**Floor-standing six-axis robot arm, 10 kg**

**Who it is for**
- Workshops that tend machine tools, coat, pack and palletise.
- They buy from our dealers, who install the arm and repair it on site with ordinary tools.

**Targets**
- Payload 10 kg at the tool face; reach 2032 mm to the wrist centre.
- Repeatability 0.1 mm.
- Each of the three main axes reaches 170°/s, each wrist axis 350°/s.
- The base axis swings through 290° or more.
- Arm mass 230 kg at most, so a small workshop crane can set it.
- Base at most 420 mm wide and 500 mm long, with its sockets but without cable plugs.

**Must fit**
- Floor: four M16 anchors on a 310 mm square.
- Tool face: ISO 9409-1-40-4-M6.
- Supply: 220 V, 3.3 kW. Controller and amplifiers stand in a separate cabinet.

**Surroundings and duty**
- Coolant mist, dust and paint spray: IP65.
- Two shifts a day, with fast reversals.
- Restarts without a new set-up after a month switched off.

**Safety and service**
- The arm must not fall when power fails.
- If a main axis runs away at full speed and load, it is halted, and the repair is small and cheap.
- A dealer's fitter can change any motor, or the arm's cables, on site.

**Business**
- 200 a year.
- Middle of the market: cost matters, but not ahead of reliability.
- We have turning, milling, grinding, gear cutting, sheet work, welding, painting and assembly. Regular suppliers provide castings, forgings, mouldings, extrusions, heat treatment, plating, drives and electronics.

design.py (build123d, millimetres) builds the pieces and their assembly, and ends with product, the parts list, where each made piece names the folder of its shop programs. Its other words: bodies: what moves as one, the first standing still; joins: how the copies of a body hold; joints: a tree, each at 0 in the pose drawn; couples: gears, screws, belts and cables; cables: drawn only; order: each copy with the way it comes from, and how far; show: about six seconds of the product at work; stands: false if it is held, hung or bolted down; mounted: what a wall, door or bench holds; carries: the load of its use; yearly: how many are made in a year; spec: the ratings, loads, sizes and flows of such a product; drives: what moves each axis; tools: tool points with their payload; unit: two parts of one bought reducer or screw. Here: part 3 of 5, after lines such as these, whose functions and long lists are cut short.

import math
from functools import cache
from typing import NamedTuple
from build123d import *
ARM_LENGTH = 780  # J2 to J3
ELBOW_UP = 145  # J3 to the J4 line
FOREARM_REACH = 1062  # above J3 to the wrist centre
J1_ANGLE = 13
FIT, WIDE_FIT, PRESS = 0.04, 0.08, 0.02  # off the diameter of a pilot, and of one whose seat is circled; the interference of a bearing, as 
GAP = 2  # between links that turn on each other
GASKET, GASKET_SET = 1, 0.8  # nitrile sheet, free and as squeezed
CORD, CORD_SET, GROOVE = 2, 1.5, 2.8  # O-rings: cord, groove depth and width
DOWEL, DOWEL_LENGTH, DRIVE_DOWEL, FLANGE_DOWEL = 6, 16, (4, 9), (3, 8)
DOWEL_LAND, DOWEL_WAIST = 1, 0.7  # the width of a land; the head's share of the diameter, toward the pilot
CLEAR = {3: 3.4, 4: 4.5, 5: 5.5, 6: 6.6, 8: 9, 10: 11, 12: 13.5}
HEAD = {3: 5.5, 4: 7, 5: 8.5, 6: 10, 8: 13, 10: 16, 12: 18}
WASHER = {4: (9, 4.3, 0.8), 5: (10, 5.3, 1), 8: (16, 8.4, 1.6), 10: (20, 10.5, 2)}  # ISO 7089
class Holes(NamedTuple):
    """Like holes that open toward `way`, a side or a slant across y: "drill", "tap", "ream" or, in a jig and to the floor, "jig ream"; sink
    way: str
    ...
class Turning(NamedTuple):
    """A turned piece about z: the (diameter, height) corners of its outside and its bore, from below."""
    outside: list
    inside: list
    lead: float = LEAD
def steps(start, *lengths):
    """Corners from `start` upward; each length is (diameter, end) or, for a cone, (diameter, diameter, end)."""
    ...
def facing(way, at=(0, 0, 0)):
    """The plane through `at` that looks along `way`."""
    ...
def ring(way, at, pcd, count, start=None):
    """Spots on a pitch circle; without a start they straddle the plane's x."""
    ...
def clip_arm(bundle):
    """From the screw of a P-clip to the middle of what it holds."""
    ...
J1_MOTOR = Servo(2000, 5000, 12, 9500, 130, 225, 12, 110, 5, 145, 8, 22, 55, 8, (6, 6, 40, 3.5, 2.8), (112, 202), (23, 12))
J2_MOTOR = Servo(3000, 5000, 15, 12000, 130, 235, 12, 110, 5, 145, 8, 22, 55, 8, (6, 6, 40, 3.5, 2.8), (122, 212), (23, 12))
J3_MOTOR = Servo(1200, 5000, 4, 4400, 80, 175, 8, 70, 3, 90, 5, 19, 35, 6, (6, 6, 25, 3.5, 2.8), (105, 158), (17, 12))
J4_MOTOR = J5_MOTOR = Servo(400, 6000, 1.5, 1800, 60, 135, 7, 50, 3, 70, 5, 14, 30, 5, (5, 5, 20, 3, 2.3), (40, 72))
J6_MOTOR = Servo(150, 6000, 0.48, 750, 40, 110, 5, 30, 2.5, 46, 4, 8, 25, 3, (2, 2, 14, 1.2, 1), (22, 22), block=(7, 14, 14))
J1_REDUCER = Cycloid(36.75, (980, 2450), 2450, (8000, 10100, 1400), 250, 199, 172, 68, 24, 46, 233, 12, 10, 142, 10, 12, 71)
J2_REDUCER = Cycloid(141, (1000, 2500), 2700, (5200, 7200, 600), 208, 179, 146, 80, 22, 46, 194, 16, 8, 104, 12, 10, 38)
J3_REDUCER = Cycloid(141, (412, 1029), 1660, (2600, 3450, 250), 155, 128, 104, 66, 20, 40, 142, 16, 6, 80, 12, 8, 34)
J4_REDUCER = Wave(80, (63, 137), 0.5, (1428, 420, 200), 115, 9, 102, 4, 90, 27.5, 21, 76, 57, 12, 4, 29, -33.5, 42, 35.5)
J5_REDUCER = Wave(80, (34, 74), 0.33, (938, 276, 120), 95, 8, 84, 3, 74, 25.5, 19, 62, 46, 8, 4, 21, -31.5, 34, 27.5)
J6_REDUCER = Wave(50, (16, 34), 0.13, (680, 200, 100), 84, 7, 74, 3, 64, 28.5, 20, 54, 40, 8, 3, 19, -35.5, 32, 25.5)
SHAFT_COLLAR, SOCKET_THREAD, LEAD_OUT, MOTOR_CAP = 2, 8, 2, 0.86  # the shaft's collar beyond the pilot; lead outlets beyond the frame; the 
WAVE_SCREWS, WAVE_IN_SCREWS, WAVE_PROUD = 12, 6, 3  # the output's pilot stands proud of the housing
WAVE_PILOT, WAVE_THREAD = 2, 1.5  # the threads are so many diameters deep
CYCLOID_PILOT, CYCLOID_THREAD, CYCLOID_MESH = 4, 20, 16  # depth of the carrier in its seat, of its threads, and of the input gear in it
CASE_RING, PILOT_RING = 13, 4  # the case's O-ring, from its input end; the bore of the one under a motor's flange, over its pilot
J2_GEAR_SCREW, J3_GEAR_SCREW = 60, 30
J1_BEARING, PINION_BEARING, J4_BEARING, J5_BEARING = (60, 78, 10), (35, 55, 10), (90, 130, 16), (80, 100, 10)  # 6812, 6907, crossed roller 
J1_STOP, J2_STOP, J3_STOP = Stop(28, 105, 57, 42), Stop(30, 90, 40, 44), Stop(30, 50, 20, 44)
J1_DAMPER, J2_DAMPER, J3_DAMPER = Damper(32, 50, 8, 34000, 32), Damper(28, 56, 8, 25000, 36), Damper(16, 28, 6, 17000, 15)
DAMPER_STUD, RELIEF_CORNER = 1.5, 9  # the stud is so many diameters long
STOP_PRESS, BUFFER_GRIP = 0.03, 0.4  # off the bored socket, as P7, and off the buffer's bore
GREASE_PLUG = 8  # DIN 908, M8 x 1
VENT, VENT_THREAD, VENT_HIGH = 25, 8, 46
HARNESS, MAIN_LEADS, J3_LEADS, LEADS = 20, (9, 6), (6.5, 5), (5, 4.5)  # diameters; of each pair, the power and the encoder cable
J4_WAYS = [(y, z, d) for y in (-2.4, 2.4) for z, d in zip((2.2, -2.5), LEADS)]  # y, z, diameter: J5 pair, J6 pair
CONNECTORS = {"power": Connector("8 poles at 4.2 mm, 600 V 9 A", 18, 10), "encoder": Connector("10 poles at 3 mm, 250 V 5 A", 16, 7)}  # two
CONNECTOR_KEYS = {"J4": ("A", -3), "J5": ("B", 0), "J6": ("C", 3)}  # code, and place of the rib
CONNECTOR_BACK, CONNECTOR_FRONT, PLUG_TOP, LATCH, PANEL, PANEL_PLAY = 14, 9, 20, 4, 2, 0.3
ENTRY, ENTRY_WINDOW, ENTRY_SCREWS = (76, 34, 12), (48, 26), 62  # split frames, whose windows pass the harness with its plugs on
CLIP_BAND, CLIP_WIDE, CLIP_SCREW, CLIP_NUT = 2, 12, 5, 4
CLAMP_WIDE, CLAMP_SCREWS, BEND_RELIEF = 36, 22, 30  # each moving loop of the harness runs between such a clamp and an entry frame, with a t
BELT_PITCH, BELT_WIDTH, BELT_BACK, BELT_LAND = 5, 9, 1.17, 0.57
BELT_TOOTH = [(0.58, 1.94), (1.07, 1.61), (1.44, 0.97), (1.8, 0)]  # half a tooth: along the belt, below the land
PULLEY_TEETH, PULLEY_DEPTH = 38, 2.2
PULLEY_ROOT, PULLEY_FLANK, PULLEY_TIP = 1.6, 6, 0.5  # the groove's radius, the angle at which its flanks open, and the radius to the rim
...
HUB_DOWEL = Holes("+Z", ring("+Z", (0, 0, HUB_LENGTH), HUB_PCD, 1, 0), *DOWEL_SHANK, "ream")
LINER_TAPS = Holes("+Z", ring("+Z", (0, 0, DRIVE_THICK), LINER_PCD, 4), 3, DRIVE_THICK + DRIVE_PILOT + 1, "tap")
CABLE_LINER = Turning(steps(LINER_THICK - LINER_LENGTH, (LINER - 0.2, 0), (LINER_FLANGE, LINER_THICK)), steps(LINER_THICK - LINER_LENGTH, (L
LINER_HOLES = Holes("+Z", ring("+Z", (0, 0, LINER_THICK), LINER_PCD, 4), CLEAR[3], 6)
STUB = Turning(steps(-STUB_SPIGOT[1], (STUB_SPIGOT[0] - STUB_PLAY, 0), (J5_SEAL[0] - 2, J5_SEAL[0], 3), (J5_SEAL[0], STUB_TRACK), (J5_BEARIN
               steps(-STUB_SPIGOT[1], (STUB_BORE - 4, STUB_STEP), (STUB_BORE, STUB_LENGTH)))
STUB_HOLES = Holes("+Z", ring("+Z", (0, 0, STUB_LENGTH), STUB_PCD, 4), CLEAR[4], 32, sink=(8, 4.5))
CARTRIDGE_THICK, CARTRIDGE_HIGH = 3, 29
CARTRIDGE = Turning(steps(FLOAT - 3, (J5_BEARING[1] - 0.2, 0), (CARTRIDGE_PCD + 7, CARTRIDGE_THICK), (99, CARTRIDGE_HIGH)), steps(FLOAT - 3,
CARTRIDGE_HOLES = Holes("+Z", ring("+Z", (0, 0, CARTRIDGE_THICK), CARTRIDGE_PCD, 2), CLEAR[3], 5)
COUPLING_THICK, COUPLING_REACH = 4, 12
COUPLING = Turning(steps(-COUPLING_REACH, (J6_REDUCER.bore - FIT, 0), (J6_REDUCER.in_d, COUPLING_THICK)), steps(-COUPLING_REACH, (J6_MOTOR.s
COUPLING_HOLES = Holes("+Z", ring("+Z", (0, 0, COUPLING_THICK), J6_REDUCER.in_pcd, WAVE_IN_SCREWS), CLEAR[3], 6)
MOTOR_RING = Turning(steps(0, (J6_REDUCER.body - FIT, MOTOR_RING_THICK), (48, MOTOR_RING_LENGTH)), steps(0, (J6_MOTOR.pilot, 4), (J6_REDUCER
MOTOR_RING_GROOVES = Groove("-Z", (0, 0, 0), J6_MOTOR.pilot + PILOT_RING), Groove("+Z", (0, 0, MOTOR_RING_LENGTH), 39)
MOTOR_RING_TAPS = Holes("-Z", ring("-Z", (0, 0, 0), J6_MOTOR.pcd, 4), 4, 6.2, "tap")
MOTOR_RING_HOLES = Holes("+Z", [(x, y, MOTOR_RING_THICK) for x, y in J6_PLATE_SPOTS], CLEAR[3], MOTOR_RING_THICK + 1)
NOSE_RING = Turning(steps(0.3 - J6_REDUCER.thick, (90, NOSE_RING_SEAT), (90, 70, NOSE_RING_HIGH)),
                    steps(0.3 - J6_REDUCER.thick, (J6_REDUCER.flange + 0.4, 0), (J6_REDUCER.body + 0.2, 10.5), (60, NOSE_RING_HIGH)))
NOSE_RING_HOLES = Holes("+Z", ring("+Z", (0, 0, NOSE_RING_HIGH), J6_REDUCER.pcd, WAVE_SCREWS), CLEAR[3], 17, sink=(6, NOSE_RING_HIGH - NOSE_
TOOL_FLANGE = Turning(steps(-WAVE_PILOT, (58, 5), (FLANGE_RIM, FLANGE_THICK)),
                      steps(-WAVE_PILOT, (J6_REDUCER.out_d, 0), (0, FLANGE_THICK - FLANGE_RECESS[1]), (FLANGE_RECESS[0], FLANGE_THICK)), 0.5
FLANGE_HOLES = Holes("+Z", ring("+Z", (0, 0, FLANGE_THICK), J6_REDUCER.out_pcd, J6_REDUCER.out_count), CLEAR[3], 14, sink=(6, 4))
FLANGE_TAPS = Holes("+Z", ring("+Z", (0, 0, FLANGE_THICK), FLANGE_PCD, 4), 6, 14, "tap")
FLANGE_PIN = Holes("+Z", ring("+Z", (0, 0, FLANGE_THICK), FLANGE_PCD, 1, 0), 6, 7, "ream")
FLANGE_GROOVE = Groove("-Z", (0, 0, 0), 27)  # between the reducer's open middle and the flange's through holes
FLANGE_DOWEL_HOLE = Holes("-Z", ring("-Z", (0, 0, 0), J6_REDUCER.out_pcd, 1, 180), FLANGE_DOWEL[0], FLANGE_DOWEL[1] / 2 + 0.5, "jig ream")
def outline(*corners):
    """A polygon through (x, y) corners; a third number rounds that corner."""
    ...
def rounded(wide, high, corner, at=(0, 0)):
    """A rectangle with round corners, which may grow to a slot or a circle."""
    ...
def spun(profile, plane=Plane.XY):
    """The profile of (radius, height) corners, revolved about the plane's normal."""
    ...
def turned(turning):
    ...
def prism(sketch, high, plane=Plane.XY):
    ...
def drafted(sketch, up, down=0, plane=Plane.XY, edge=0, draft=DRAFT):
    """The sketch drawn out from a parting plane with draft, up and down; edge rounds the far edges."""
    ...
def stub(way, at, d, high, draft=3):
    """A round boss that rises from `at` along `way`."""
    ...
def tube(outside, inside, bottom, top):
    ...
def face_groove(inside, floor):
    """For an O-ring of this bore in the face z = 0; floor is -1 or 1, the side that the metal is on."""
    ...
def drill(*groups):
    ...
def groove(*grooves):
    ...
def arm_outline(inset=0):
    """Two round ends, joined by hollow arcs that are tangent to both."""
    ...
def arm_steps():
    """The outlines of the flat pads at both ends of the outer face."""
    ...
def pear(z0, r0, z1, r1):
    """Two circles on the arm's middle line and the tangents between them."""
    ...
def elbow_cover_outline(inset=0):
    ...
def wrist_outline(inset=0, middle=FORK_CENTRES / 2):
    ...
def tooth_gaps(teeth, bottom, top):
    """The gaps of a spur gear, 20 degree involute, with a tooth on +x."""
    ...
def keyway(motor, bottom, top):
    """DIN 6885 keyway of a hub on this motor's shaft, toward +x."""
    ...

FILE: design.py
def pulley_flank():
    """One side of the HTD 5M groove on +x: where its root radius ends, and where its tip radius starts and meets the rim."""
    rim, lean = PULLEY_D / 2, math.radians(PULLEY_FLANK)
    middle, along, aside = Vector(rim - PULLEY_DEPTH + PULLEY_ROOT, 0), Vector(math.cos(lean), math.sin(lean)), Vector(-math.sin(lean), math.cos(lean))
    apart = middle.dot(aside) + PULLEY_ROOT + PULLEY_TIP
    tip = aside * apart + along * math.sqrt((rim - PULLEY_TIP) ** 2 - apart**2)
    return [(at.X, at.Y) for at in (middle + aside * PULLEY_ROOT, tip - aside * PULLEY_TIP, tip * (rim / (rim - PULLEY_TIP)))]


def pulley_grooves(bottom, top):
    """HTD 5M grooves, with one on +x."""
    root, flank, tip = pulley_flank()
    with BuildSketch() as groove:
        with BuildLine():
            RadiusArc((PULLEY_D / 2 - PULLEY_DEPTH, 0), root, PULLEY_ROOT)
            Line(root, flank)
            RadiusArc(flank, tip, -PULLEY_TIP)
            Polyline(tip, (tip[0] + 1, tip[1]), (tip[0] + 1, 0))
            mirror(about=Plane.XZ)
        make_face()
    cutter = prism(groove.sketch, top - bottom, Plane.XY.offset(bottom))
    return [Rot(0, 0, k * 360 / PULLEY_TEETH) * cutter for k in range(PULLEY_TEETH)]


def make_centre_wheel():
    with BuildPart() as wheel:
        add(turned(WHEEL))
        drill(WHEEL_HOLES, WHEEL_VENTS)
        add(tooth_gaps(WHEEL_TEETH, -WHEEL_SINK, WHEEL_TOP), mode=Mode.SUBTRACT)
    return wheel.part


def make_pinion():
    with BuildPart() as pinion:
        add(turned(PINION))
        add(keyway(J1_MOTOR, 0, PINION_LENGTH), mode=Mode.SUBTRACT)
        add(tooth_gaps(PINION_TEETH, PINION_LENGTH - PINION_WIDE, PINION_LENGTH), mode=Mode.SUBTRACT)
    return pinion.part


def make_cable_sleeve():
    with BuildPart() as sleeve:
        add(turned(CABLE_SLEEVE))
        drill(SLEEVE_HOLES, LINING_TAPS)
    return sleeve.part


def make_sleeve_liner():
    with BuildPart() as liner:
        add(turned(SLEEVE_LINER))
        drill(LINING_HOLES)
    return liner.part


def make_j1_stop_pin():
    with BuildPart() as pin:
        add(turned(J1_PIN))
    return pin.part


def make_drive_flange():
    with BuildPart() as flange:
        add(turned(DRIVE_FLANGE))
        drill(DRIVE_FLANGE_HOLES, DRIVE_FLANGE_TAPS, *DRIVE_FLANGE_DOWELS)
    return flange.part


def make_drive_plate():
    with BuildPart() as plate:
        add(turned(DRIVE_PLATE))
        drill(*DRIVE_PLATE_HOLES, KNOCK_OUTS, DRIVE_PLATE_DOWELS, LINER_TAPS)
    return plate.part


def make_bearing_disc():
    with BuildPart() as disc:
        add(turned(DISC))
        drill(DISC_TAPS)
    return disc.part


def make_bearing_cap():
    with BuildPart() as cap:
        add(turned(BEARING_CAP))
        drill(BEARING_CAP_HOLES)
    return cap.part


def make_forearm_hub():
    with BuildPart() as hub:
        add(turned(HUB))
        drill(HUB_HOLES, HUB_TAPS, HUB_DOWEL, HUB_STEP_DOWEL)
    return hub.part


def make_cable_liner():
    with BuildPart() as liner:
        add(turned(CABLE_LINER))
        drill(LINER_HOLES)
    return liner.part


def pulley_blank(unit):
    """Centred on the reducer's input end, with a recess for the screw heads."""
    return Turning(steps(PULLEY_BACK, (PULLEY_D, PULLEY_FRONT)), steps(PULLEY_BACK, (unit.in_d, 0), (unit.bore, PULLEY_WEB), (unit.in_pcd + 7.5, PULLEY_FRONT)), 0.4)


def pulley_holes(unit):
    return Holes("+Z", ring("+Z", (0, 0, PULLEY_WEB), unit.in_pcd, WAVE_IN_SCREWS), CLEAR[3], 5)


def make_input_pulley(unit):
    with BuildPart() as pulley:
        add(turned(pulley_blank(unit)))
        drill(pulley_holes(unit))
        add(pulley_grooves(PULLEY_BACK, PULLEY_FRONT), mode=Mode.SUBTRACT)
    return pulley.part


def make_idle_stub():
    with BuildPart() as idle:
        add(turned(STUB))
        drill(STUB_HOLES)
    return idle.part


def make_cable_cartridge():
    """Holds the coil of the J6 cables, clear of the turning stub."""
    with BuildPart() as cartridge:
        add(turned(CARTRIDGE))
        add(stub("+Z", (CARTRIDGE_FACE.at[0], 0, -5), CARTRIDGE_FACE.wide - 1, 40, 0), mode=Mode.INTERSECT)
        add(prism(rounded(30, CARTRIDGE_NOTCH[0], 0, (50, 0)), CARTRIDGE_NOTCH[1], Plane.XY.offset(CARTRIDGE_HIGH - CARTRIDGE_NOTCH[1])), mode=Mode.SUBTRACT)
        drill(CARTRIDGE_HOLES)
    return cartridge.part


def make_coupling():
    with BuildPart() as coupling:
        add(turned(COUPLING))
        add(keyway(J6_MOTOR, -COUPLING_REACH, COUPLING_THICK), mode=Mode.SUBTRACT)
        drill(COUPLING_HOLES)
    return coupling.part


def make_motor_ring():
    with BuildPart() as plate:
        add(turned(MOTOR_RING))
        groove(*MOTOR_RING_GROOVES)
        drill(MOTOR_RING_TAPS, MOTOR_RING_HOLES)
    return plate.part


def make_nose_ring():
    with BuildPart() as nose:
        add(turned(NOSE_RING))
        drill(NOSE_RING_HOLES)
    return nose.part


def make_tool_flange():
    with BuildPart() as flange:
        add(turned(TOOL_FLANGE))
        groove(FLANGE_GROOVE)
        drill(FLANGE_HOLES, FLANGE_TAPS, FLANGE_PIN, FLANGE_DOWEL_HOLE)
    return flange.part


# ---------------------------------------------------------------- sheet: plates, caps and gaskets, all flat on z = 0
def corners_of(size, at=(0, 0)):
    return [(at[0] + x * size[0] / 2, at[1] + y * size[1] / 2) for x in (-1, 1) for y in (-1, 1)]


def circles(spots, d):
    return [rounded(d, d, d / 2, spot[:2]) for spot in spots]


def flat(shape, thick, *cutouts):
    with BuildPart() as sheet:
        with BuildSketch():
            add(shape)
            add(list(cutouts), mode=Mode.SUBTRACT)
        extrude(amount=thick)
    return sheet.part


def make_floor_plate():
    return flat(rounded(FLOOR_PLATE, FLOOR_PLATE, FLOOR_PLATE / 2), FLOOR_PLATE_THICK, *circles(FLOOR_TAPS.spots, CLEAR[5]))


def make_floor_gasket():
    return flat(rounded(FLOOR_PLATE, FLOOR_PLATE, FLOOR_PLATE / 2), GASKET, *circles(FLOOR_TAPS.spots, CLEAR[5]), *circles([(0, 0)], FLOOR_PLATE - 33))


REAR_SPOTS = [(y, z - BOX_MIDDLE) for _, y, z in REAR_TAPS.spots]
SOCKET_TAPS = Holes("+Z", [(*spot, REAR_PLATE_THICK) for level in SOCKET_LEVELS for spot in corners_of(SOCKET_SCREWS, (0, level))], 4, 6.5, "tap")
HOLDER_TAP = Holes("+Z", [(*HOLDER_AT, REAR_PLATE_THICK)], HOLDER, REAR_PLATE_THICK + 3, "tap", pitch=1.5)
BOARD_TAPS = Holes("-Z", [(*spot, 0) for spot in corners_of(BOARD_SCREWS, BOARD_AT)], 3, 6.5, "tap")
PLATE_EARTH = Holes("-Z", [(*EARTH_AT, 0)], 4, 7, "tap")
REAR_HOLES = Holes("+Z", [(*spot, REAR_PLATE_THICK) for spot in REAR_SPOTS], CLEAR[5], REAR_PLATE_THICK + 1)


def rear_plate_blank():
    windows = [rounded(*SOCKET_CUTOUT, 2, (0, level)) for level in SOCKET_LEVELS]
    return flat(rounded(*REAR_PLATE, 8), REAR_PLATE_THICK, *windows)


def make_connector_plate():
    with BuildPart() as plate:
        add(rear_plate_blank())
        drill(REAR_HOLES, SOCKET_TAPS, HOLDER_TAP, BOARD_TAPS, PLATE_EARTH)
    return plate.part


def make_connector_gasket():
    return flat(rounded(*REAR_PLATE, 8), GASKET, rounded(*BOX_WINDOW, 14), *circles(REAR_SPOTS, CLEAR[5]))


def make_socket_gasket():
    return flat(rounded(*SOCKET, 4), GASKET, rounded(*SOCKET_CUTOUT, 2), *circles(corners_of(SOCKET_SCREWS), CLEAR[4]))


def cap_outline(step):
    """An end of the upper arm as far as its step, drawn in from the edge."""
    with BuildSketch() as shape:
        add(arm_outline(CAP_INSET))
        add(offset(step, -CAP_INSET, mode=Mode.PRIVATE), mode=Mode.INTERSECT)
    return shape.sketch


def make_shoulder_cap():
    return flat(cap_outline(arm_steps()[0]), CAP_THICK, *circles(SHOULDER_CAP_SPOTS, CLEAR[4]))


def make_elbow_cap():
    return flat(Pos(0, -ARM_LENGTH) * cap_outline(arm_steps()[1]), CAP_THICK, *circles(ELBOW_CAP_SPOTS, CLEAR[4]))


def cap_gasket(end, spots, z):
    return flat(Pos(0, -z) * cap_outline(arm_steps()[end]), GASKET, Pos(0, -z) * pear(*ARM_POCKETS[end]), *circles(spots, CLEAR[4]))


def make_shoulder_cap_gasket():
    return cap_gasket(0, SHOULDER_CAP_SPOTS, 0)


def make_elbow_cap_gasket():
    return cap_gasket(1, ELBOW_CAP_SPOTS, ARM_LENGTH)


def panel_cutout(connector, x, y, turn=0):
    """A socket's window, notched for the catch of its latch."""
    with BuildSketch() as window:
        Rectangle(connector.wide + PANEL_PLAY, connector.high + PANEL_PLAY)
        with Locations((0, connector.high / 2)):
            Rectangle(LATCH + 1, 2)
    return Pos(x, y) * Rot(0, 0, turn) * window.sketch


def bracket_face(tab=0):
    """The connector bracket's face, flat; `tab` is the length that hangs on it before bending."""
    low = TAB_TOP + TAB_BEND
    with BuildSketch() as face:
        add(rounded(BRACKET_WIDE, BRACKET_TOP - low, 4, (0, (BRACKET_TOP + low) / 2)))
        if tab:
            add(rounded(TAB[1] - TAB[0], tab, 0, (sum(TAB) / 2, low - tab / 2)))
            add(circles([(TAB_HOLE[0], low - tab + TAB_LENGTH - TAB_HOLE[1])], CLEAR[5]), mode=Mode.SUBTRACT)
        add([panel_cutout(connector, x, y) for x in BRACKET_COLUMNS for connector, y in zip(CONNECTORS.values(), BRACKET_ROWS)], mode=Mode.SUBTRACT)
        add(circles(BRACKET_SPOTS, CLEAR[4]), mode=Mode.SUBTRACT)
    return face.sketch


def make_connector_bracket():
    low = TAB_TOP + TAB_BEND
    with BuildPart() as bracket:
        add(flat(bracket_face(), PANEL))
        with BuildSketch(Plane.YZ.offset(TAB[0])):
            add(outline((low, 0), (low, PANEL), (TAB_TOP - PANEL, PANEL, TAB_BEND + PANEL), (TAB_TOP - PANEL, -TAB_LENGTH), (TAB_TOP, -TAB_LENGTH), (TAB_TOP, 0, TAB_BEND)))
        extrude(amount=TAB[1] - TAB[0], dir=(1, 0, 0))
        drill(Holes("+Y", [(TAB_HOLE[0], TAB_TOP, -TAB_HOLE[1])], CLEAR[5], PANEL + 1))
    return bracket.part


def make_wrist_panel():
    cutouts = [panel_cutout(connector, *place) for connector, place in zip(2 * list(CONNECTORS.values()), WRIST_SOCKETS)]
    return flat(rounded(*WRIST_PANEL, 4), PANEL, *cutouts, *circles(WRIST_PANEL_SPOTS, CLEAR[4]))


HATCH_SPOTS = [(x * HATCH_SCREWS / 2, 0) for x in (-1, 1)]


def make_hatch_cover():
    return flat(rounded(*HATCH, HATCH[1] / 2), HATCH_THICK, *circles(HATCH_SPOTS, CLEAR[4]))


def make_hatch_gasket():
    return flat(rounded(*HATCH, HATCH[1] / 2), GASKET, rounded(*HATCH_HOLE, HATCH_HOLE[1] / 2), *circles(HATCH_SPOTS, CLEAR[4]))


PLATE_SPOTS = corners_of([2 * apart for apart in PLATE_SLOTS])
PLATE_TAPS = Holes("+Z", ring("+Z", (0, 0, PLATE_THICK), J4_MOTOR.pcd, 4), 5, 7, "tap")


def motor_plate_blank():
    """The slots let the motor slide along x to tension its belt."""
    slots = [rounded(CLEAR[5] + PLATE_SLIDE, CLEAR[5], CLEAR[5] / 2, spot) for spot in PLATE_SPOTS]
    return flat(rounded(*PLATE_SIZE, 6), PLATE_THICK, *slots, *circles([(0, 0)], J4_MOTOR.pilot + 0.3))


def make_motor_plate():
    with BuildPart() as plate:
        add(motor_plate_blank())
        drill(PLATE_TAPS)
    return plate.part


def make_elbow_gasket():
    wide, low, high = ELBOW_OPENING
    return flat(elbow_cover_outline(1), GASKET, rounded(wide, high - low, 6, (0, (high + low) / 2)), *circles([spot[1:] for spot in ELBOW_COVER_TAPS.spots], CLEAR[4]))


def make_wrist_gasket():
    with BuildSketch() as opening:
        add(wrist_outline(FORK_WALL, 0))
        add(circles(WRIST_COVER_HOLES.spots, COVER_BOSS), mode=Mode.SUBTRACT)
    return flat(wrist_outline(0.5, 0), GASKET, opening.sketch, *circles(WRIST_COVER_HOLES.spots, CLEAR[4]))


def make_battery_board():
    return flat(rounded(*BOARD, BOARD_CORNER), BOARD_THICK, *circles(corners_of(BOARD_SCREWS), 3.2))


# ---------------------------------------------------------------- bought: servo motors
def motor_bays(motor):
    """Diameter, bottom and top of the stator, the brake and the encoder."""
    return [(round(d * motor.frame), round(-bottom * motor.length), round(-top * motor.length)) for d, bottom, top in ((0.8, 0.58, 0.12), (0.7, 0.78, 0.63), (0.5, 0.95, 0.85))]


def motor_sockets(motor):
    """The tips of the power and the encoder outlet."""
    if motor.block:
        return [((motor.frame + motor.block[0]) / 2, side * motor.block[1] / 4, -behind) for side, behind in zip((-1, 1), motor.leads)]
    power = motor.frame / 2 + LEAD_OUT + (motor.frame / 8 if motor.plugs else 0)
    encoder = MOTOR_CAP * motor.frame / 2 + SOCKET_THREAD + 1 if motor.plugs else power
    return [(power, 0, -motor.leads[0]), (encoder, 0, -motor.leads[1])]


def motor_holes(motor):
    return Holes("-Z", ring("-Z", (0, 0, -motor.flange), motor.pcd, 4), CLEAR[motor.screw], motor.flange + 1)


def make_motor_case(motor):
    frame, cap, flute = motor.frame, round(0.18 * motor.length), HEAD[motor.screw] + 3
    with BuildPart() as case:
        add(prism(rounded(frame, frame, frame / 14), motor.flange, Plane.XY.offset(-motor.flange)))
        with BuildSketch(Plane.XY.offset(-motor.flange)):  # the body's corners are fluted for the screws
            RectangleRounded(frame, frame, frame / 14)
            with PolarLocations(motor.pcd / 2 + 10 * math.sqrt(2), 4, 45, rotate=False):
                RectangleRounded(20 + flute, 20 + flute, flute / 2, mode=Mode.SUBTRACT)
        extrude(amount=motor.flange + cap - motor.length)
        add(prism(rounded(MOTOR_CAP * frame, MOTOR_CAP * frame, 0.33 * frame), cap, Plane.XY.offset(-motor.length)))
        fillet(case.faces().sort_by()[0].edges(), frame / 20)
        add(turned(Turning(steps(-2, (motor.pilot - FIT, motor.lip)), steps(-2, (0, motor.lip)))))
        if motor.block:
            add(prism(rounded(2 * motor.block[0], motor.block[1], 2, (frame / 2, 0)), motor.block[2], Plane.XY.offset(-motor.leads[0])))
        else:
            add([stub("+X", (0, 0, z), thread, out, 0) for (out, _, z), thread in zip(motor_sockets(motor), motor.plugs or (12, 12))])
        drill(motor_holes(motor))
        add([tube(d, 0, bottom, top) for d, bottom, top in motor_bays(motor)], mode=Mode.SUBTRACT)
        add(tube(motor.shaft + 6.1, 0, motor_bays(motor)[2][1], motor.lip), mode=Mode.SUBTRACT)
    return case.part


def make_motor_stator(motor):
    d, bottom, top = motor_bays(motor)[0]
    with BuildPart() as stator:
        add(tube(d, round(0.46 * motor.frame) + 1, bottom, top))
    return stator.part


def make_motor_brake(motor):
    d, bottom, top = motor_bays(motor)[1]
    with BuildPart() as brake:
        add(tube(d, motor.shaft + 6.5, bottom, top))
    return brake.part


def make_motor_encoder(motor):
    d, bottom, top = motor_bays(motor)[2]
    with BuildPart() as encoder:
        add(tube(d, motor.shaft + 6.5, bottom, top))
    return encoder.part


def key_place(motor):
    return Plane((motor.shaft / 2 - motor.key[3], 0, motor.reach - 2 - motor.key[2] / 2), x_dir=(0, 0, 1), z_dir=(1, 0, 0))


def shaft_thread(motor):
    return Holes("+Z", [(0, 0, motor.reach)], motor.end_screw, 2.4 * motor.end_screw, "tap")


def make_motor_rotor(motor):
    (_, bottom, top), _, (_, tail, _) = motor_bays(motor)
    collar = motor.shaft + 6
    with BuildPart() as rotor:
        add(turned(Turning(steps(tail + 1, (collar, bottom + 0.05), (round(0.46 * motor.frame), top - 0.05), (collar, motor.lip + SHAFT_COLLAR), (motor.shaft - FIT / 2, motor.reach)),
                           steps(tail + 1, (0, motor.reach)), 0.5)))
        add(key_place(motor) * make_key(motor), mode=Mode.SUBTRACT)
        drill(shaft_thread(motor))
    return rotor.part


def make_key(motor):
    with BuildPart() as key:
        with BuildSketch():
            SlotOverall(motor.key[2], motor.key[0])
        extrude(amount=motor.key[1])
    return key.part


def plug_outlet(thread):
    """Where the cable leaves an angled plug, along +x."""
    return (1.2 * thread + 4, 0, 0.5 * thread + 5)


def make_angled_plug(thread):
    out, _, high = plug_outlet(thread)
    with BuildPart() as plug:
        add(turned(Turning(steps(-SOCKET_THREAD, (thread + 5, 3), (thread + 2, high)), steps(-SOCKET_THREAD, (thread, 0), (0, high)), 0.5)))
        add(drafted(rounded(thread + 4, thread + 4, thread / 3), thread + 2, plane=Plane.XY.offset(4), edge=thread / 4))
        add(stub("+X", (0, 0, high), thread - 2, out))
    return plug.part


def make_panel_socket(connector, key):
    """Its flange lies behind the plate and two barbs catch in front, where fingers free them; the rib in its mouth takes only the plug with the same key."""
    wide, high, before = connector.wide, connector.high, 0.1
    with BuildPart() as socket:
        add(prism(rounded(wide, high, 0.5), CONNECTOR_BACK + CONNECTOR_FRONT, Plane.XY.offset(-CONNECTOR_BACK)))
        add(prism(rounded(wide + 4, high + 2, 0.5), 1.5, Plane.XY.offset(-PANEL - 1.5)))
        for side in (-1, 1):
            add(prism(outline((side * (wide / 2 - 0.5), before), (side * (wide / 2 + 0.7), before), (side * (wide / 2 - 0.5), before + 6)), 4, Plane.XZ.offset(-2)))
        add(prism(outline((high / 2 - 0.5, 6), (high / 2 + 0.6, 6), (high / 2 - 0.5, CONNECTOR_FRONT)), LATCH, Plane.YZ.offset(-LATCH / 2)))  # catch for the latch
        add(prism(rounded(wide - 2, high - 2, 0), CONNECTOR_FRONT), mode=Mode.SUBTRACT)
        add(prism(rounded(1, 2, 0, (CONNECTOR_KEYS[key][1], 1 - high / 2)), CONNECTOR_FRONT))
    return socket.part


def make_latching_plug(connector, key):
    wide, high = connector.wide, connector.high
    latch = [(0.7, 4.4), (1.7, 4.4), (1.7, PLUG_TOP - 2), (-0.5, PLUG_TOP - 2), (-0.5, PLUG_TOP - 4), (0.7, PLUG_TOP - 4), (0.7, 5.9), (0.1, 5.9)]
    with BuildPart() as plug:
        add(prism(rounded(wide - 2.2, high - 2.2, 0), CONNECTOR_FRONT, Plane.XY.offset(0.3)))
        add(prism(rounded(1.3, 2.3, 0, (CONNECTOR_KEYS[key][1], 1 - high / 2)), CONNECTOR_FRONT), mode=Mode.SUBTRACT)
        add(prism(rounded(wide, high, 0.5), PLUG_TOP - CONNECTOR_FRONT, Plane.XY.offset(CONNECTOR_FRONT)))
        add(prism(outline(*[(high / 2 + out, z) for out, z in latch]), LATCH, Plane.YZ.offset(-LATCH / 2)))
    return plug.part


# ---------------------------------------------------------------- bought: reducers
def input_d(unit):
    """The input where it runs in the reducer; that of J1 is hollow."""
    return J1_INPUT_D - 4 if unit is J1_REDUCER else unit.bore - 1


def case_holes(unit):
    return Holes("-Z", ring("-Z", (0, 0, unit.flange_from), unit.pcd, unit.count), CLEAR[unit.screw], unit.flange_to - unit.flange_from + 1)


def carrier_threads(unit):
    sleeve = [Holes("-Z", ring("-Z", (0, 0, 0), SLEEVE_PCD, 4), 4, 9, "tap")] * (unit is J1_REDUCER)
    return [Holes("-Z", ring("-Z", (0, 0, 0), unit.out_pcd, unit.out_count), unit.out_screw, CYCLOID_THREAD, "tap"), *sleeve]

def make_cycloid_case(unit):
    body, front = unit.body - WIDE_FIT, CYCLOID_PILOT + GAP
    with BuildPart() as case:
        add(turned(Turning(steps(front, (body, unit.flange_from), (unit.flange, unit.flange_to), (body, unit.length)),
                           steps(front, (unit.carrier + 0.1, unit.length - 6), (input_d(unit) + 1, unit.length)), 1)))
        add(tube(unit.body + 2, unit.body - 2 * CORD_SET, unit.length - CASE_RING - GROOVE / 2, unit.length - CASE_RING + GROOVE / 2), mode=Mode.SUBTRACT)
        drill(case_holes(unit))
    return case.part


def make_cycloid_carrier(unit):
    top = unit.length - 6.1
    with BuildPart() as carrier:
        add(turned(Turning(steps(0, (unit.carrier - WIDE_FIT, top)), steps(0, (unit.bore, 16), (input_d(unit) + 1, top)))))
        add(face_groove(unit.bore + 3, 1), mode=Mode.SUBTRACT)
        drill(*carrier_threads(unit), Holes("-Z", ring("-Z", (0, 0, 0), unit.out_pcd, 1, 0), DOWEL, 9))
        if unit is J1_REDUCER:
            drill(Holes("-Z", [(*DRAIN_AT[:2], 0)], DRAIN, top))
    return carrier.part


J1_INPUT_THREADS = Holes("+Z", ring("+Z", (0, 0, J1_INPUT_TOP), J1_INPUT_PCD, J1_INPUT_SCREWS), 5, 10, "tap")


def make_hollow_input():
    with BuildPart() as shaft:
        add(turned(Turning(steps(18, (input_d(J1_REDUCER), J1_REDUCER.length + 1), (J1_INPUT_D - FIT, J1_INPUT_TOP)), steps(18, (SLEEVE + 4, J1_INPUT_TOP)))))
        drill(J1_INPUT_THREADS)
    return shaft.part


def gear_screw_seat(motor, length):
    return motor.reach + length - 2 * motor.end_screw


def make_input_gear(unit, motor, face, screw):
    """Sold with the reducer and bored for the motor, whose face is z = 0 here and y = face on the robot."""
    collar, tip = motor.lip + SHAFT_COLLAR, OUTPUT_Y - face - unit.length + CYCLOID_MESH
    with BuildPart() as gear:
        add(turned(Turning(steps(collar, (input_d(unit), tip)),
                           steps(collar, (motor.shaft, motor.reach + 1), (CLEAR[motor.end_screw], gear_screw_seat(motor, screw)), (HEAD[motor.end_screw] + 2, tip)), 0.4)))
        add(keyway(motor, collar, motor.reach), mode=Mode.SUBTRACT)
    return gear.part


def wave_holes(unit):
    return Holes("+Z", ring("+Z", (0, 0, unit.thick), unit.pcd, WAVE_SCREWS), CLEAR[unit.screw], unit.thick + 1)


def wave_threads(unit):
    """In the output, and in the input end."""
    return (Holes("+Z", ring("+Z", (0, 0, unit.out_z), unit.out_pcd, unit.out_count), unit.out_screw, WAVE_THREAD * unit.out_screw, "tap"),
            Holes("-Z", ring("-Z", (0, 0, unit.in_z), unit.in_pcd, WAVE_IN_SCREWS), 3, WAVE_THREAD * 3, "tap"))


def make_wave_housing(unit):
    body, top = unit.body - FIT, unit.out_z - WAVE_PROUD
    with BuildPart() as housing:
        add(turned(Turning(steps(-unit.depth, (body, 0), (unit.flange, unit.thick), (body, top)), steps(-unit.depth, (unit.in_d + 0.1, 0), (unit.out_d + 0.1, top)))))
        drill(wave_holes(unit))
    return housing.part


def make_wave_output(unit):
    with BuildPart() as output:
        add(turned(Turning(steps(0.1, (unit.out_d - FIT, unit.out_z)), steps(0.1, (unit.bore + 5.1, unit.out_z)), 0.5)))
        drill(wave_threads(unit)[0])
        if unit is not J5_REDUCER:
            d, length = FLANGE_DOWEL if unit is J6_REDUCER else DRIVE_DOWEL
            drill(Holes("+Z", ring("+Z", (0, 0, unit.out_z), unit.out_pcd, 1, 180), d, length / 2 + 1))
    return output.part


def make_wave_input(unit):
    with BuildPart() as shaft:
        add(turned(Turning(steps(unit.in_z, (unit.in_d - FIT, 0), (unit.bore + 5, unit.out_z - 1)), steps(unit.in_z, (unit.bore, unit.out_z - 1)), 0.5)))
        drill(wave_threads(unit)[1])
    return shaft.part


# ---------------------------------------------------------------- bought: belts, bearings, seals
PULLEY_HUB_Z = BELT_ON_MOTOR - PULLEY_FACE / 2 - PULLEY_FLANGE[1] - PULLEY_HUB[1]
SET_SCREW = Holes("+Y", [(0, PULLEY_HUB[0] / 2, PULLEY_HUB_Z + PULLEY_HUB[1] / 2)], 4, 9, "tap")


def make_motor_pulley():
    """From the motor's face."""
    (flange, thick), low, high = PULLEY_FLANGE, BELT_ON_MOTOR - PULLEY_FACE / 2, BELT_ON_MOTOR + PULLEY_FACE / 2
    with BuildPart() as pulley:
        add(turned(Turning(steps(PULLEY_HUB_Z, (PULLEY_HUB[0], low - thick), (flange, low), (PULLEY_D, high), (flange, high + thick)), steps(PULLEY_HUB_Z, (J4_MOTOR.shaft, high + thick)), 0.4)))
        add([*pulley_grooves(low, high), keyway(J4_MOTOR, 0, high + thick)], mode=Mode.SUBTRACT)
        drill(SET_SCREW)
    return pulley.part


def make_belt(length):
    """Round two like pulleys, the first on the origin and the second on +x."""
    half, radius = length / 2, PULLEY_TEETH * BELT_PITCH / (2 * math.pi)
    centres = half - math.pi * radius

    def spot(along, out):
        if along >= half:
            x, y = spot(along - half, out)
            return (centres - x, -y)
        turn = max(0, along - centres) / radius
        return (min(along, centres) + (radius + out) * math.sin(turn), (radius + out) * math.cos(turn))

    tooth = [(-along, depth) for along, depth in BELT_TOOTH[::-1]] + BELT_TOOTH
    with BuildPart() as belt:
        with BuildSketch():
            with Locations((centres / 2, 0)):
                SlotCenterToCenter(centres, 2 * (radius + BELT_BACK))
            Polygon(*[spot((k + 0.5) * BELT_PITCH + along, -BELT_LAND - depth) for k in range(length // BELT_PITCH) for along, depth in tooth][::-1], align=None, mode=Mode.SUBTRACT)
        extrude(amount=BELT_WIDTH / 2, both=True)
    return belt.part


def make_bellows_coupling():
    """The rear flange is screwed on through the front ring's bore."""
    inner, outer, start = BELLOWS_BORES[1] / 2 + 1, BELLOWS / 2, BELLOWS_ENDS[0]
    fold = (BELLOWS_LENGTH - sum(BELLOWS_ENDS)) / (2 * BELLOWS_FOLDS + 1)

    def wall(side):
        """The folds' outside (1) or inside (-1)."""
        low, high, more = inner + BELLOWS_WALL * (side > 0), outer - BELLOWS_WALL * (side < 0), side * BELLOWS_WALL / 2
        folds = [corner for k in range(BELLOWS_FOLDS) for z in [start + (2 * k + 1) * fold]
                 for corner in ((low, z - more, 1 - more), (high, z - more, 1 + more), (high, z + fold + more, 1 + more), (low, z + fold + more, 1 - more))]
        return [(low, start), *folds, (low, BELLOWS_LENGTH - BELLOWS_ENDS[1])]

    with BuildPart() as coupling:
        for bore_d, low, high in zip(BELLOWS_BORES, (0, BELLOWS_LENGTH - BELLOWS_ENDS[1]), (start, BELLOWS_LENGTH)):
            add(turned(Turning(steps(low, (BELLOWS, high)), steps(low, (bore_d, high)), 0.4)))
        drill(BELLOWS_HOLES, BELLOWS_THREADS._replace(kind="drill"), *[Holes(way, [(pcd / 2, 0, z)], DRIVE_DOWEL[0], deep + 1) for way, pcd, z, deep in zip(("-Z", "+Z"), BELLOWS_PCDS, (0, BELLOWS_LENGTH), BELLOWS_ENDS)])
        add(spun(wall(1) + wall(-1)[::-1]))
    return coupling.part


def rolling_track(size, play=0):
    """The balls or rollers, as one ring"""
    r, z, half = (size[0] + size[1]) / 4, size[2] / 2, (size[1] - size[0]) / 4 * 0.55 + play
    return spun([(r - half, z), (r, z - half), (r + half, z), (r, z + half)]) if size == J4_BEARING else Pos(0, 0, z) * Torus(r, half, mode=Mode.PRIVATE)


def make_outer_ring(size):
    bore_d, outside, wide = size
    with BuildPart() as outer:
        add(turned(Turning(steps(0, (outside, wide)), steps(0, (outside - 0.35 * (outside - bore_d), wide)), 0.5)))
        add(rolling_track(size))
    return outer.part


def make_inner_ring(size):
    bore_d, outside, wide = size
    with BuildPart() as inner:
        add(turned(Turning(steps(0, (bore_d + 0.35 * (outside - bore_d), wide)), steps(0, (bore_d, wide)), 0.5)))
        add(rolling_track(size, 0.05), mode=Mode.SUBTRACT)
    return inner.part


def make_shaft_seal(size):
    """The air side is z = 0."""
    r, room, wide = size[0] / 2, (size[1] - size[0]) / 2, size[2]
    shell = [(0.93, 0), (1, 0.1), (1, 0.9), (0.93, 1), (0.76, 1), (0.72, 0.95), (0.72, 0.28)]
    lip = [(0.3, 0.28), (0.25, 0.42), (0.38, 0.6), (0.38, 0.88), (0.3, 0.95), (0.23, 0.95), (0, 0.72), (0.2, 0.28), (0.22, 0)]
    with BuildPart() as seal:
        add(spun([(r + out * room, up * wide) for out, up in shell] + [(r + out * wide, up * wide) for out, up in lip]))
    return seal.part


def make_o_ring(inside):
    with BuildPart() as o_ring:
        Torus((inside + CORD) / 2, CORD / 2)
    return o_ring.part


# ---------------------------------------------------------------- bought: fittings and electrics
def hexagon(flats, bottom, top):
    with BuildPart() as body:
        with BuildSketch(Plane.XY.offset(bottom)):
            RegularPolygon(flats / 2, 6, major_radius=False, rotation=30)
        extrude(amount=top - bottom)
    return body.part


def make_breather():
    wide, high = 1.2 * VENT, VENT_HIGH
    with BuildPart() as breather:
        add(spun([(0, -VENT_THREAD), (VENT / 2, -VENT_THREAD), (VENT / 2, 0), (wide / 2 - 0.1, 0), (wide / 2 - 0.1, high, 0.2 * VENT), (0, high)]))
        add([hexagon(wide, 2.5, 7), hexagon(wide, 9, 19)])
    return breather.part


def make_grommet(hole, ways, head=True):
    """It reaches down from z = 0 into its hole."""
    top = GROMMET_HEAD[1] * head
    with BuildPart() as grommet:
        add(turned(Turning(steps(-GROMMET_DEEP, (hole + GROMMET_GRIP, 0), *[(hole + GROMMET_HEAD[0], top)] * head), steps(-GROMMET_DEEP, (0, top)), 1)))
        add([Pos(x, y) * tube(d, 0, -GROMMET_DEEP, top) for x, y, d in ways], mode=Mode.SUBTRACT)
    return grommet.part


def make_notch_grommet():
    """Slides into the elbow cover's notch between its two lips; the harness runs along z."""
    (x, _, _), rim, thick = COVER_NOTCH.at, COVER_X - GASKET_IN - HARNESS_X, COVER_FLOOR[1] - COVER_FLOOR[0]
    with BuildPart() as grommet:
        for more, bottom, high in ((GROMMET_GRIP, 0, thick), (GROMMET_HEAD[0], -2, 2), (GROMMET_HEAD[0], thick, 2)):
            with BuildSketch(Plane.XY.offset(bottom)):
                add(rounded(COVER_NOTCH.wide + more, COVER_NOTCH.high + more, COVER_NOTCH.corner + more / 2, (x - HARNESS_X, 0)))
                add(rounded(60, 60, 0, (rim + 30, 0)), mode=Mode.INTERSECT)
                Circle(HARNESS / 2, mode=Mode.SUBTRACT)
            extrude(amount=high)
    return grommet.part


def bend_relief(mouth):
    """A tapered sleeve round the harness."""
    return spun([(HARNESS / 2, 0), (HARNESS / 2 + CLIP_BAND - 0.1, 0), (HARNESS / 2 + 0.8, BEND_RELIEF), (HARNESS / 2, BEND_RELIEF)], mouth)


def make_entry_frame():
    with BuildPart() as frame:
        add(flat(rounded(*ENTRY[:2], 8), ENTRY[2], *circles([(0, 0)], HARNESS), *circles([(x * ENTRY_SCREWS / 2, 0) for x in (-1, 1)], CLEAR[5])))
        add(bend_relief(Plane.XY.offset(ENTRY[2])))
    return frame.part


def make_damper(damper):
    """It is screwed in by a hexagon socket in its head."""
    stud, head = DAMPER_STUD * damper.stud, damper.length - 4
    with BuildPart() as body:
        add(turned(Turning(steps(-stud, (damper.stud, 0), (damper.d, damper.length)), steps(-stud, (0, damper.length)), 0.5)))
        add([tube(damper.d - 4, 0, 3, head), hexagon(4, head, damper.length)], mode=Mode.SUBTRACT)
    return body.part


def make_buffer(stop):
    with BuildPart() as buffer:
        add(turned(Turning(steps(0, (stop.buffer, stop.proud)), steps(0, (stop.d - BUFFER_GRIP, stop.proud)))))
    return buffer.part


def make_screw_plug():
    with BuildPart() as plug:
        add(turned(Turning(steps(-8, (GREASE_PLUG, 0), (12, 3)), steps(-8, (0, 3)), 0.5)))
        add(hexagon(4, -1, 3), mode=Mode.SUBTRACT)
    return plug.part


CLIP_THREAD = Holes("+Z", [(0, 0, CLIP_BAND + CLIP_NUT)], 5, CLIP_BAND + CLIP_NUT, "tap")


def clip_band(bundle, wide):
    """The foot lies on the origin; the cables run along y."""
    loop, arm = bundle / 2 + CLIP_BAND, clip_arm(bundle)
    with BuildPart() as band:
        with BuildSketch(Plane.XZ):
            with Locations((-arm, loop)):
                Circle(loop)
            add(rounded(arm + 6, CLIP_BAND, 0, (3 - arm / 2, CLIP_BAND / 2)))
            with Locations((-arm, loop)):
                Circle(bundle / 2, mode=Mode.SUBTRACT)
        extrude(amount=wide / 2, both=True)
    return band.part


def make_clip(bundle, nut=False):
    """A clip with a captive nut is screwed from below."""
    with BuildPart() as clip:
        add(clip_band(bundle, CLIP_WIDE))
        if nut:
            add(tube(9, 0, CLIP_BAND, CLIP_BAND + CLIP_NUT))
        add(tube(5 if nut else WASHER[5][1], 0, 0, CLIP_BAND + CLIP_NUT), mode=Mode.SUBTRACT)
    return clip.part


def make_loop_clamp():
    """Two screws keep it from swivelling; the loop leaves toward -y."""
    with BuildPart() as clamp:
        add(clip_band(HARNESS, CLAMP_WIDE))
        add([Pos(0, y * CLAMP_SCREWS / 2) * tube(WASHER[5][1], 0, 0, CLIP_BAND) for y in (-1, 1)], mode=Mode.SUBTRACT)
        add(bend_relief(facing("-Y", (-clip_arm(HARNESS), -CLAMP_WIDE / 2, HARNESS / 2 + CLIP_BAND))))
    return clamp.part


SOCKET_FLANGE, SOCKET_HIGH, SOCKET_DEEP = 4, 18, 22


def make_bulkhead_socket(poles):
    """With both locking levers folded outward."""
    with BuildPart() as socket:
        add(flat(rounded(*SOCKET, 4), SOCKET_FLANGE, *circles(corners_of(SOCKET_SCREWS), CLEAR[4])))
        add(prism(rounded(SOCKET_CUTOUT[0] + 7, SOCKET_CUTOUT[1] + 5, 4), SOCKET_HIGH))
        add(prism(rounded(SOCKET_CUTOUT[0] - 1, SOCKET_CUTOUT[1] - 1, 2), SOCKET_DEEP, Plane.XY.offset(-SOCKET_DEEP)))
        for side in (-1, 1):
            add(stub("+Y", (side * 26, -SOCKET_LEVERS / 2, 12), 6, SOCKET_LEVERS, 0))
            add(Pos(0, 0, 7) * flat(rounded(48, SOCKET_LEVERS - 4, 4, (side * 41, 0)), 10, rounded(56, SOCKET_LEVERS - 9, 2, (side * 33, 0))))
        add(prism(rounded(SOCKET_CUTOUT[0] - 4, SOCKET_CUTOUT[1] - 5, 2), SOCKET_HIGH, Plane.XY.offset(4)), mode=Mode.SUBTRACT)
        with Locations((0, 0, 4)), GridLocations(64 / poles[0], 26 / poles[1], *poles):  # contacts
            Cylinder(5 / poles[1], 10, align=(Align.CENTER, Align.CENTER, Align.MIN))
    return socket.part


def make_battery_holder():
    """Its collar seats on z = 0."""
    with BuildPart() as holder:
        add(turned(Turning(steps(-HOLDER_BODY[1], (HOLDER_BODY[0], -HOLDER_THREAD), (HOLDER, HOLDER_NECK)), steps(-HOLDER_BODY[1], (0, CELL_TOP - CELL[1] - CONTACT[2]), (CELL[0] + 0.7, HOLDER_NECK)), 0.5)))
        add(hexagon(HOLDER_COLLAR[0], 0, HOLDER_COLLAR[1]))
        add(tube(CELL[0] + 0.7, 0, 0, HOLDER_NECK), mode=Mode.SUBTRACT)
    return holder.part


def make_battery_cap():
    """In the holder's frame, with a slot for a coin."""
    top = CELL_TOP + 4
    with BuildPart() as cap:
        add(turned(Turning(steps(HOLDER_COLLAR[1], (HOLDER_COLLAR[0], top)), steps(HOLDER_COLLAR[1], (HOLDER, CELL_TOP), (0, top)), 0.5)))
        add(prism(rounded(16, 2.4, 0), 2, Plane.XY.offset(top - 2)), mode=Mode.SUBTRACT)
    return cap.part


def make_cell():
    with BuildPart() as cell:
        add(turned(Turning(steps(0, (CELL[0], CELL[1] - CELL_PIP[1]), (CELL_PIP[0], CELL[1])), steps(0, (0, CELL[1])), 0.4)))
    return cell.part


def make_ring_terminal():
    with BuildPart() as terminal:
        add(flat(rounded(14, 8, 4, (3, 0)), LUG_PALM, *circles([(0, 0)], WASHER[4][1])))
        add(stub("+X", (LUG_REACH - 7, 0, LUG_TUBE / 2 + 0.1), LUG_TUBE, 7, 0))
    return terminal.part


# ---------------------------------------------------------------- bought: fasteners
KEY_SIZE = {3: 2.5, 4: 3, 5: 4, 6: 5, 8: 6, 10: 8, 12: 10}


@cache
def make_screw(standard, d, length):
    tip = [(0, -length), (0.39 * d, -length), (d / 2, 0.12 * d - length), (d / 2, 0)]
    with BuildPart() as screw:
        if standard == "ISO4762":
            add(spun([*tip, (HEAD[d] / 2, 0), (HEAD[d] / 2, 0.9 * d), (HEAD[d] / 2 - 0.1 * d, d), (0, d)]))
            add(hexagon(KEY_SIZE[d], 0.45 * d, d), mode=Mode.SUBTRACT)
        elif standard == "ISO7380":
            add(spun([*tip, (0.95 * d, 0), (0.95 * d, 0.08 * d), (0.75 * d, 0.42 * d, 0.7 * d), (0.38 * d, 0.55 * d), (0, 0.55 * d)]))
            add(hexagon(0.6 * d, 0.2 * d, d), mode=Mode.SUBTRACT)
        elif standard == "ISO10642":
            add(spun([*tip[:-1], (d / 2, -0.62 * d), (1.12 * d, 0), (0, 0)]))
            add(hexagon(0.625 * d, -0.4 * d, 0), mode=Mode.SUBTRACT)
        else:
            add(spun([*tip, (0, 0)]))
            add(hexagon(d / 2, -d / 2, 0), mode=Mode.SUBTRACT)
    return screw.part


@cache
def make_ring(outside, inside, high):
    """A washer, a spacer, or a coil spring at its fitted length."""
    with BuildPart() as washer:
        add(tube(outside, inside, 0, high))
    return washer.part


def make_end_washer():
    """Countersunk, since the J1 reducer leaves no room for a screw's head."""
    (outside, thick), d = END_WASHER, J1_MOTOR.end_screw
    with BuildPart() as washer:
        add(spun([(WASHER[d][1] / 2, 0), (outside / 2, 0), (outside / 2, thick), (1.12 * d, thick), (WASHER[d][1] / 2, thick - 1.12 * d + WASHER[d][1] / 2)]))
    return washer.part


def make_dowel(d, length):
    with BuildPart() as dowel:
        add(turned(Turning(steps(0, (d, length)), steps(0, (0, length)), d / 10)))
    return dowel.part


def make_diamond_pin(d, length, shank):
    """Four flats relieve the head along x, so that it bears only on two lands, at +y and -y."""
    shank_d, shank_length = shank
    with BuildPart() as pin:
        add(turned(Turning(steps(0, (shank_d + PRESS, shank_length), (d - FIT / 2, length)), steps(0, (0, length)), 0.3)))
        with BuildSketch(Plane.XY.offset(shank_length)):
            Circle(d)
            add(outline(*[(side * x, side * y) for side in (1, -1) for x, y in ((DOWEL_LAND / 2, -d / 2), (DOWEL_WAIST * d / 2, 0), (DOWEL_LAND / 2, d / 2))]), mode=Mode.SUBTRACT)
        extrude(amount=length - shank_length, mode=Mode.SUBTRACT)
    return pin.part


# ---------------------------------------------------------------- places
def on(way, at=(0, 0, 0), turn=0):
    return facing(way, at).location * Rot(0, 0, turn)


def seats(frame, holes, lift=0):
    """A place at the mouth of each hole, or on the floor of its counterbore."""
    return [frame * on(holes.way, spot) * Pos(0, 0, lift - (holes.sink or (0, 0))[1]) for spot in holes.spots]


WORLD, BASE, ARM = Location(), Rot(0, 0, J1_ANGLE), Pos(J2_AT)
ELBOW = ARM * Pos(0, 0, ARM_LENGTH)
FOREARM = ELBOW * Pos(J4_OUTPUT_X - HUB_LENGTH, 0, ELBOW_UP)
WRIST = ELBOW * Pos(-FOREARM_REACH, 0, ELBOW_UP)
REAR = BASE * on("+X", (BOX_REAR + GASKET_SET, 0, BOX_MIDDLE))
GASKET_IN = (GASKET - GASKET_SET) / 2
J1_CASE, J1_CARRIER = Pos(0, 0, CARRIER_Z), BASE * Pos(0, 0, CARRIER_Z)
J1_INPUT, WHEEL_AT = J1_CASE * Rot(0, 0, -90), Pos(0, 0, WHEEL_Z) * Rot(0, 0, -90)
J2_UNIT, J3_UNIT = (joint * on("-Y", (0, OUTPUT_Y, 0)) for joint in (ARM, ELBOW))
J4_UNIT, J5_UNIT, J6_UNIT = ELBOW * on("-X", (J4_SEAT_X, 0, ELBOW_UP)), WRIST * on("-Y", (0, J5_SEAT_Y, 0)), WRIST * on("-X", (J6_SEAT_X, 0, 0))
J4_INPUT, J6_OUTPUT = J4_UNIT * Rot(0, 0, 90), J6_UNIT * Rot(0, 0, -90)  # at zero the tool's pin hole is on top
M1, M2, M3 = on("-Z", J1_MOTOR_AT), on("+Y", J2_MOTOR_AT), ELBOW * on("+Y", (0, J3_FACE, 0))
J4_SLIDE, M5, M6 = ELBOW * on("-X", J4_MOTOR_AT, 90), WRIST * on("+Y", J5_MOTOR_AT, 180), WRIST * on("-X", (J6_MOTOR_X, 0, 0), 180)
M4 = J4_SLIDE * Rot(0, 0, 90)  # its leads leave sideways
M1_SHAFT = M1 * Rot(0, 0, 90 + 180 / PINION_TEETH)
PINION_AT = M1_SHAFT * Pos(0, 0, J1_MOTOR.lip + SHAFT_COLLAR)
J4_PULLEY, J5_PULLEY, COUPLING_AT = (place * on("-Z", (0, 0, unit.in_z)) for place, unit in ((J4_INPUT, J4_REDUCER), (J5_UNIT, J5_REDUCER), (J6_UNIT * Rot(0, 0, 180), J6_REDUCER)))
HUB_AT, FLANGE_AT = J4_UNIT * Pos(0, 0, J4_REDUCER.out_z), J6_OUTPUT * Pos(0, 0, J6_REDUCER.out_z)
BELLOWS_AT, DRIVE_PLATE_AT = HUB_AT * Pos(0, 0, BELLOWS_Z), HUB_AT * Pos(0, 0, HUB_STEP)
NOSE_RING_AT, STUB_AT, CARTRIDGE_AT = J6_UNIT * Pos(0, 0, J6_REDUCER.thick), WRIST * on("-Y", STUB_SEAT.at), WRIST * on("-Y", J5_BEARING_SEAT.at)
WRIST_SIDES = [WRIST * on(side.way, side.at) for side in FORK_SIDES]
HATCHES = [ARM * on("+Y", face.at) for face in HATCH_FACES]
BRACKET_AT, WRIST_PANEL_PLACE = ELBOW * on("+X", (BRACKET_X, 0, ELBOW_UP)), WRIST * on("-Y", WRIST_PANEL_AT)
SOCKETS = [REAR * Pos(0, level, REAR_PLATE_THICK + GASKET_SET) for level in SOCKET_LEVELS]
ENTRY_FRAMES = [ARM * on(face.way, face.at) for face in ENTRY_FACES]
BOARD_PLACE, HOLDER_PLACE = REAR * on("-Z", (*BOARD_AT, -SPACER[2])), seats(REAR, HOLDER_TAP)[0]
EARTHS = [seats(frame, holes)[0] * Rot(0, 0, turn) for frame, holes, turn in ((REAR, PLATE_EARTH, -90), (BASE, BASE_EARTH, 0), (ARM, ARM_EARTH, -90))]
BASE_CLIP, ELBOW_CLIP, COIL_CLIP = (seats(frame, holes)[0] * Rot(0, 0, turn) for frame, holes, turn in ((BASE, BASE_CLIP_TAP, -90), (ELBOW, ELBOW_CLIP_TAP, 0), (WRIST, FORK_CLIP_TAP, 90)))
TURRET_CLIP, TAB_CLIP = on("-Y", Vector(CLIP_HOLE.spots[0]) - (0, STRUT_THICK, 0)), BRACKET_AT * on("+Y", (TAB_HOLE[0], TAB_TOP, -TAB_HOLE[1]))
TURRET_CLAMP, ELBOW_CLAMP = (frame * on(taps.way, sum(map(Vector, taps.spots), Vector()) / 2, turn) for frame, taps, turn in ((WORLD, TURRET_CLAMP_TAPS, CLAMP_TURN - 90), (ELBOW, ELBOW_CLAMP_TAPS, 0)))
DECK_GROMMET, FORK_GROMMET, STUB_GROMMET = Pos(0, 0, DECK), WRIST * on("-X", (FORK_HEADS[0], 0, 0)), WRIST * on("-Y", (0, STUB_GROMMET_Y - GROMMET_DEEP, 0))
FORK_WAYS = [(1.3 * y, -1.3 * z, d) for y, z, d in J4_WAYS]
# Each motor's pair of connectors: on the bracket in the elbow and, for J5 and J6, again in the fork
CONNECTOR_PLACES = {(joint, kind): [BRACKET_AT * Pos(x, y, PANEL)] for joint, x in zip(CONNECTOR_KEYS, BRACKET_COLUMNS) for kind, y in zip(CONNECTORS, BRACKET_ROWS)}
WRIST_LEADS = [(joint, kind) for joint in ("J5", "J6") for kind in CONNECTORS]
CONNECTOR_PLACES |= {lead: [*CONNECTOR_PLACES[lead], WRIST_PANEL_PLACE * Pos(x, y, PANEL) * Rot(0, 0, turn)] for lead, (x, y, turn) in zip(WRIST_LEADS, WRIST_SOCKETS)}
STOPS = {joint: (stop, frame * on(seat.way, seat.at) * Pos(0, 0, -SPOT_FACE))
         for joint, stop, frame, seat in zip(("J1", "J2", "J3"), (J1_STOP, J2_STOP, J3_STOP), (BASE, ARM, ARM), (J1_STOP_SEAT, *ARM_STOP_SEATS))}
DAMPERS = {"J1": (J1_DAMPER, [flank.location for flank in J1_FLANKS]), "J2": (J2_DAMPER, [flank.location for flank in J2_FLANKS]), "J3": (J3_DAMPER, [ELBOW * flank.location for flank in J3_FLANKS])}
DRIVE_DOWELS = [place for frame, holes in (*[(HUB_AT, holes) for holes in DRIVE_FLANGE_DOWELS], (DRIVE_PLATE_AT, DRIVE_PLATE_DOWELS)) for place in seats(frame, holes, -holes.depth)]
BEARING_CAP_AT, PINION_BEARING_AT = ELBOW * on("-X", NOSE_FACE.at), PINION_AT * Pos(0, 0, PINION_SEAT_END - PINION_BEARING[2])
J1_BEARING_AT, J4_BEARING_AT, J5_BEARING_AT = Pos(0, 0, J1_BEARING_Z), ELBOW * on("-X", (J4_BEARING_X, 0, ELBOW_UP)), WRIST * on("-Y", (0, J5_BEARING_Y, 0))
POWER_PLUGS, ENCODER_PLUGS = ([place * on("+X", motor_sockets(motor)[k], turn) for place, motor, turn in ((M1, J1_MOTOR, 180), (M2, J2_MOTOR, 0), (M3, J3_MOTOR, 90 - 90 * k))] for k in (0, 1))
IN_GROOVE, SOCKET_BACK = CORD_SET - CORD / 2, REAR_PLATE_THICK + GASKET_SET - SOCKET_DEEP


class Screws(NamedTuple):
    standard: str
    d: int
    length: int
    body: str
    places: list


def cap_screws(d, length, body, places):
    return Screws("ISO4762", d, length, body, places)


def button_screws(d, length, body, places):
    return Screws("ISO7380", d, length, body, places)


# Cap screws are of class 12.9. Every screw goes in with medium thread locker, which also seals the through threads of the J5 reducer's screws;
# the spigots at the J5 reducer, the idle stub and the J6 reducer are bedded in flange sealant. Neither is drawn
ARM_GRIP, SLOT_WASHER, EARTH_GRIP = ARM_FLOOR - OUTPUT_Y, WASHER[5], LUG_PALM + WASHER[4][2]
SCREWS = {
    "Floor screw": button_screws(5, 10, "frame", seats(BASE, FLOOR_TAPS, GASKET_SET + FLOOR_PLATE_THICK)),

    "Connector plate screw": button_screws(5, 20, "frame", seats(BASE, REAR_TAPS, GASKET_SET + REAR_PLATE_THICK)),
    "Socket screw": button_screws(4, 10, "frame", seats(REAR, SOCKET_TAPS, GASKET_SET + SOCKET_FLANGE)),
    "Board screw": cap_screws(3, 16, "frame", [BOARD_PLACE * Pos(*spot, BOARD_THICK) for spot in corners_of(BOARD_SCREWS)]),
    "Earth screw": cap_screws(4, 8, "frame", [place * Pos(0, 0, EARTH_GRIP) for place in EARTHS[:2]]),
    "Base clip screw": cap_screws(5, 12, "frame", [BASE_CLIP * Pos(0, 0, CLIP_BAND)]),
    "J1 carrier screw": cap_screws(12, 40, "frame", seats(J1_CARRIER, carrier_threads(J1_REDUCER)[0], CARRIER_Z - BASE_CEILING)),
    "Sleeve screw": cap_screws(4, 12, "frame", seats(J1_CARRIER, SLEEVE_HOLES)),
    "Sleeve liner screw": cap_screws(3, 10, "frame", seats(J1_CARRIER, LINING_TAPS, LINING_FLANGE[1])),
    "J1 case screw": cap_screws(10, 35, "turret", seats(J1_CASE, case_holes(J1_REDUCER))),
    "Wheel screw": cap_screws(5, 16, "J1 wheel", seats(WHEEL_AT, WHEEL_HOLES)),
    "J1 motor screw": cap_screws(8, 25, "turret", seats(M1, motor_holes(J1_MOTOR))),
    "Pinion screw": Screws("ISO10642", 8, 65, "J1 rotor", [PINION_AT * Pos(0, 0, PINION_LENGTH + END_WASHER[1])]),
    "Turret clip screw": cap_screws(5, 55, "turret", seats(WORLD, CLIP_HOLE)),
    "Turret clamp screw": cap_screws(5, 10, "turret", seats(WORLD, TURRET_CLAMP_TAPS, CLIP_BAND)),
    "J2 case screw": cap_screws(8, 40, "turret", seats(J2_UNIT, case_holes(J2_REDUCER))),
    "J2 motor screw": cap_screws(8, 25, "turret", seats(M2, motor_holes(J2_MOTOR))),
    "J2 gear screw": cap_screws(8, J2_GEAR_SCREW, "J2 rotor", [M2 * Pos(0, 0, gear_screw_seat(J2_MOTOR, J2_GEAR_SCREW))]),
    "J2 output screw": cap_screws(10, 40, "upper arm", seats(J2_UNIT, carrier_threads(J2_REDUCER)[0], ARM_GRIP + WASHER[10][2])),
    "Entry screw": cap_screws(5, 20, "upper arm", seats(ARM, ENTRY_TAPS, ENTRY[2])),
    "Arm earth screw": cap_screws(4, 8, "upper arm", [EARTHS[2] * Pos(0, 0, EARTH_GRIP)]),
    "Cap screw": button_screws(4, 10, "upper arm", seats(ARM, CAP_TAPS, GASKET_SET + CAP_THICK)),
    "Hatch screw": button_screws(4, 10, "upper arm", seats(ARM, HATCH_TAPS, GASKET_SET + HATCH_THICK)),
    "J3 output screw": cap_screws(8, 40, "upper arm", seats(J3_UNIT, carrier_threads(J3_REDUCER)[0], ARM_GRIP + WASHER[8][2])),
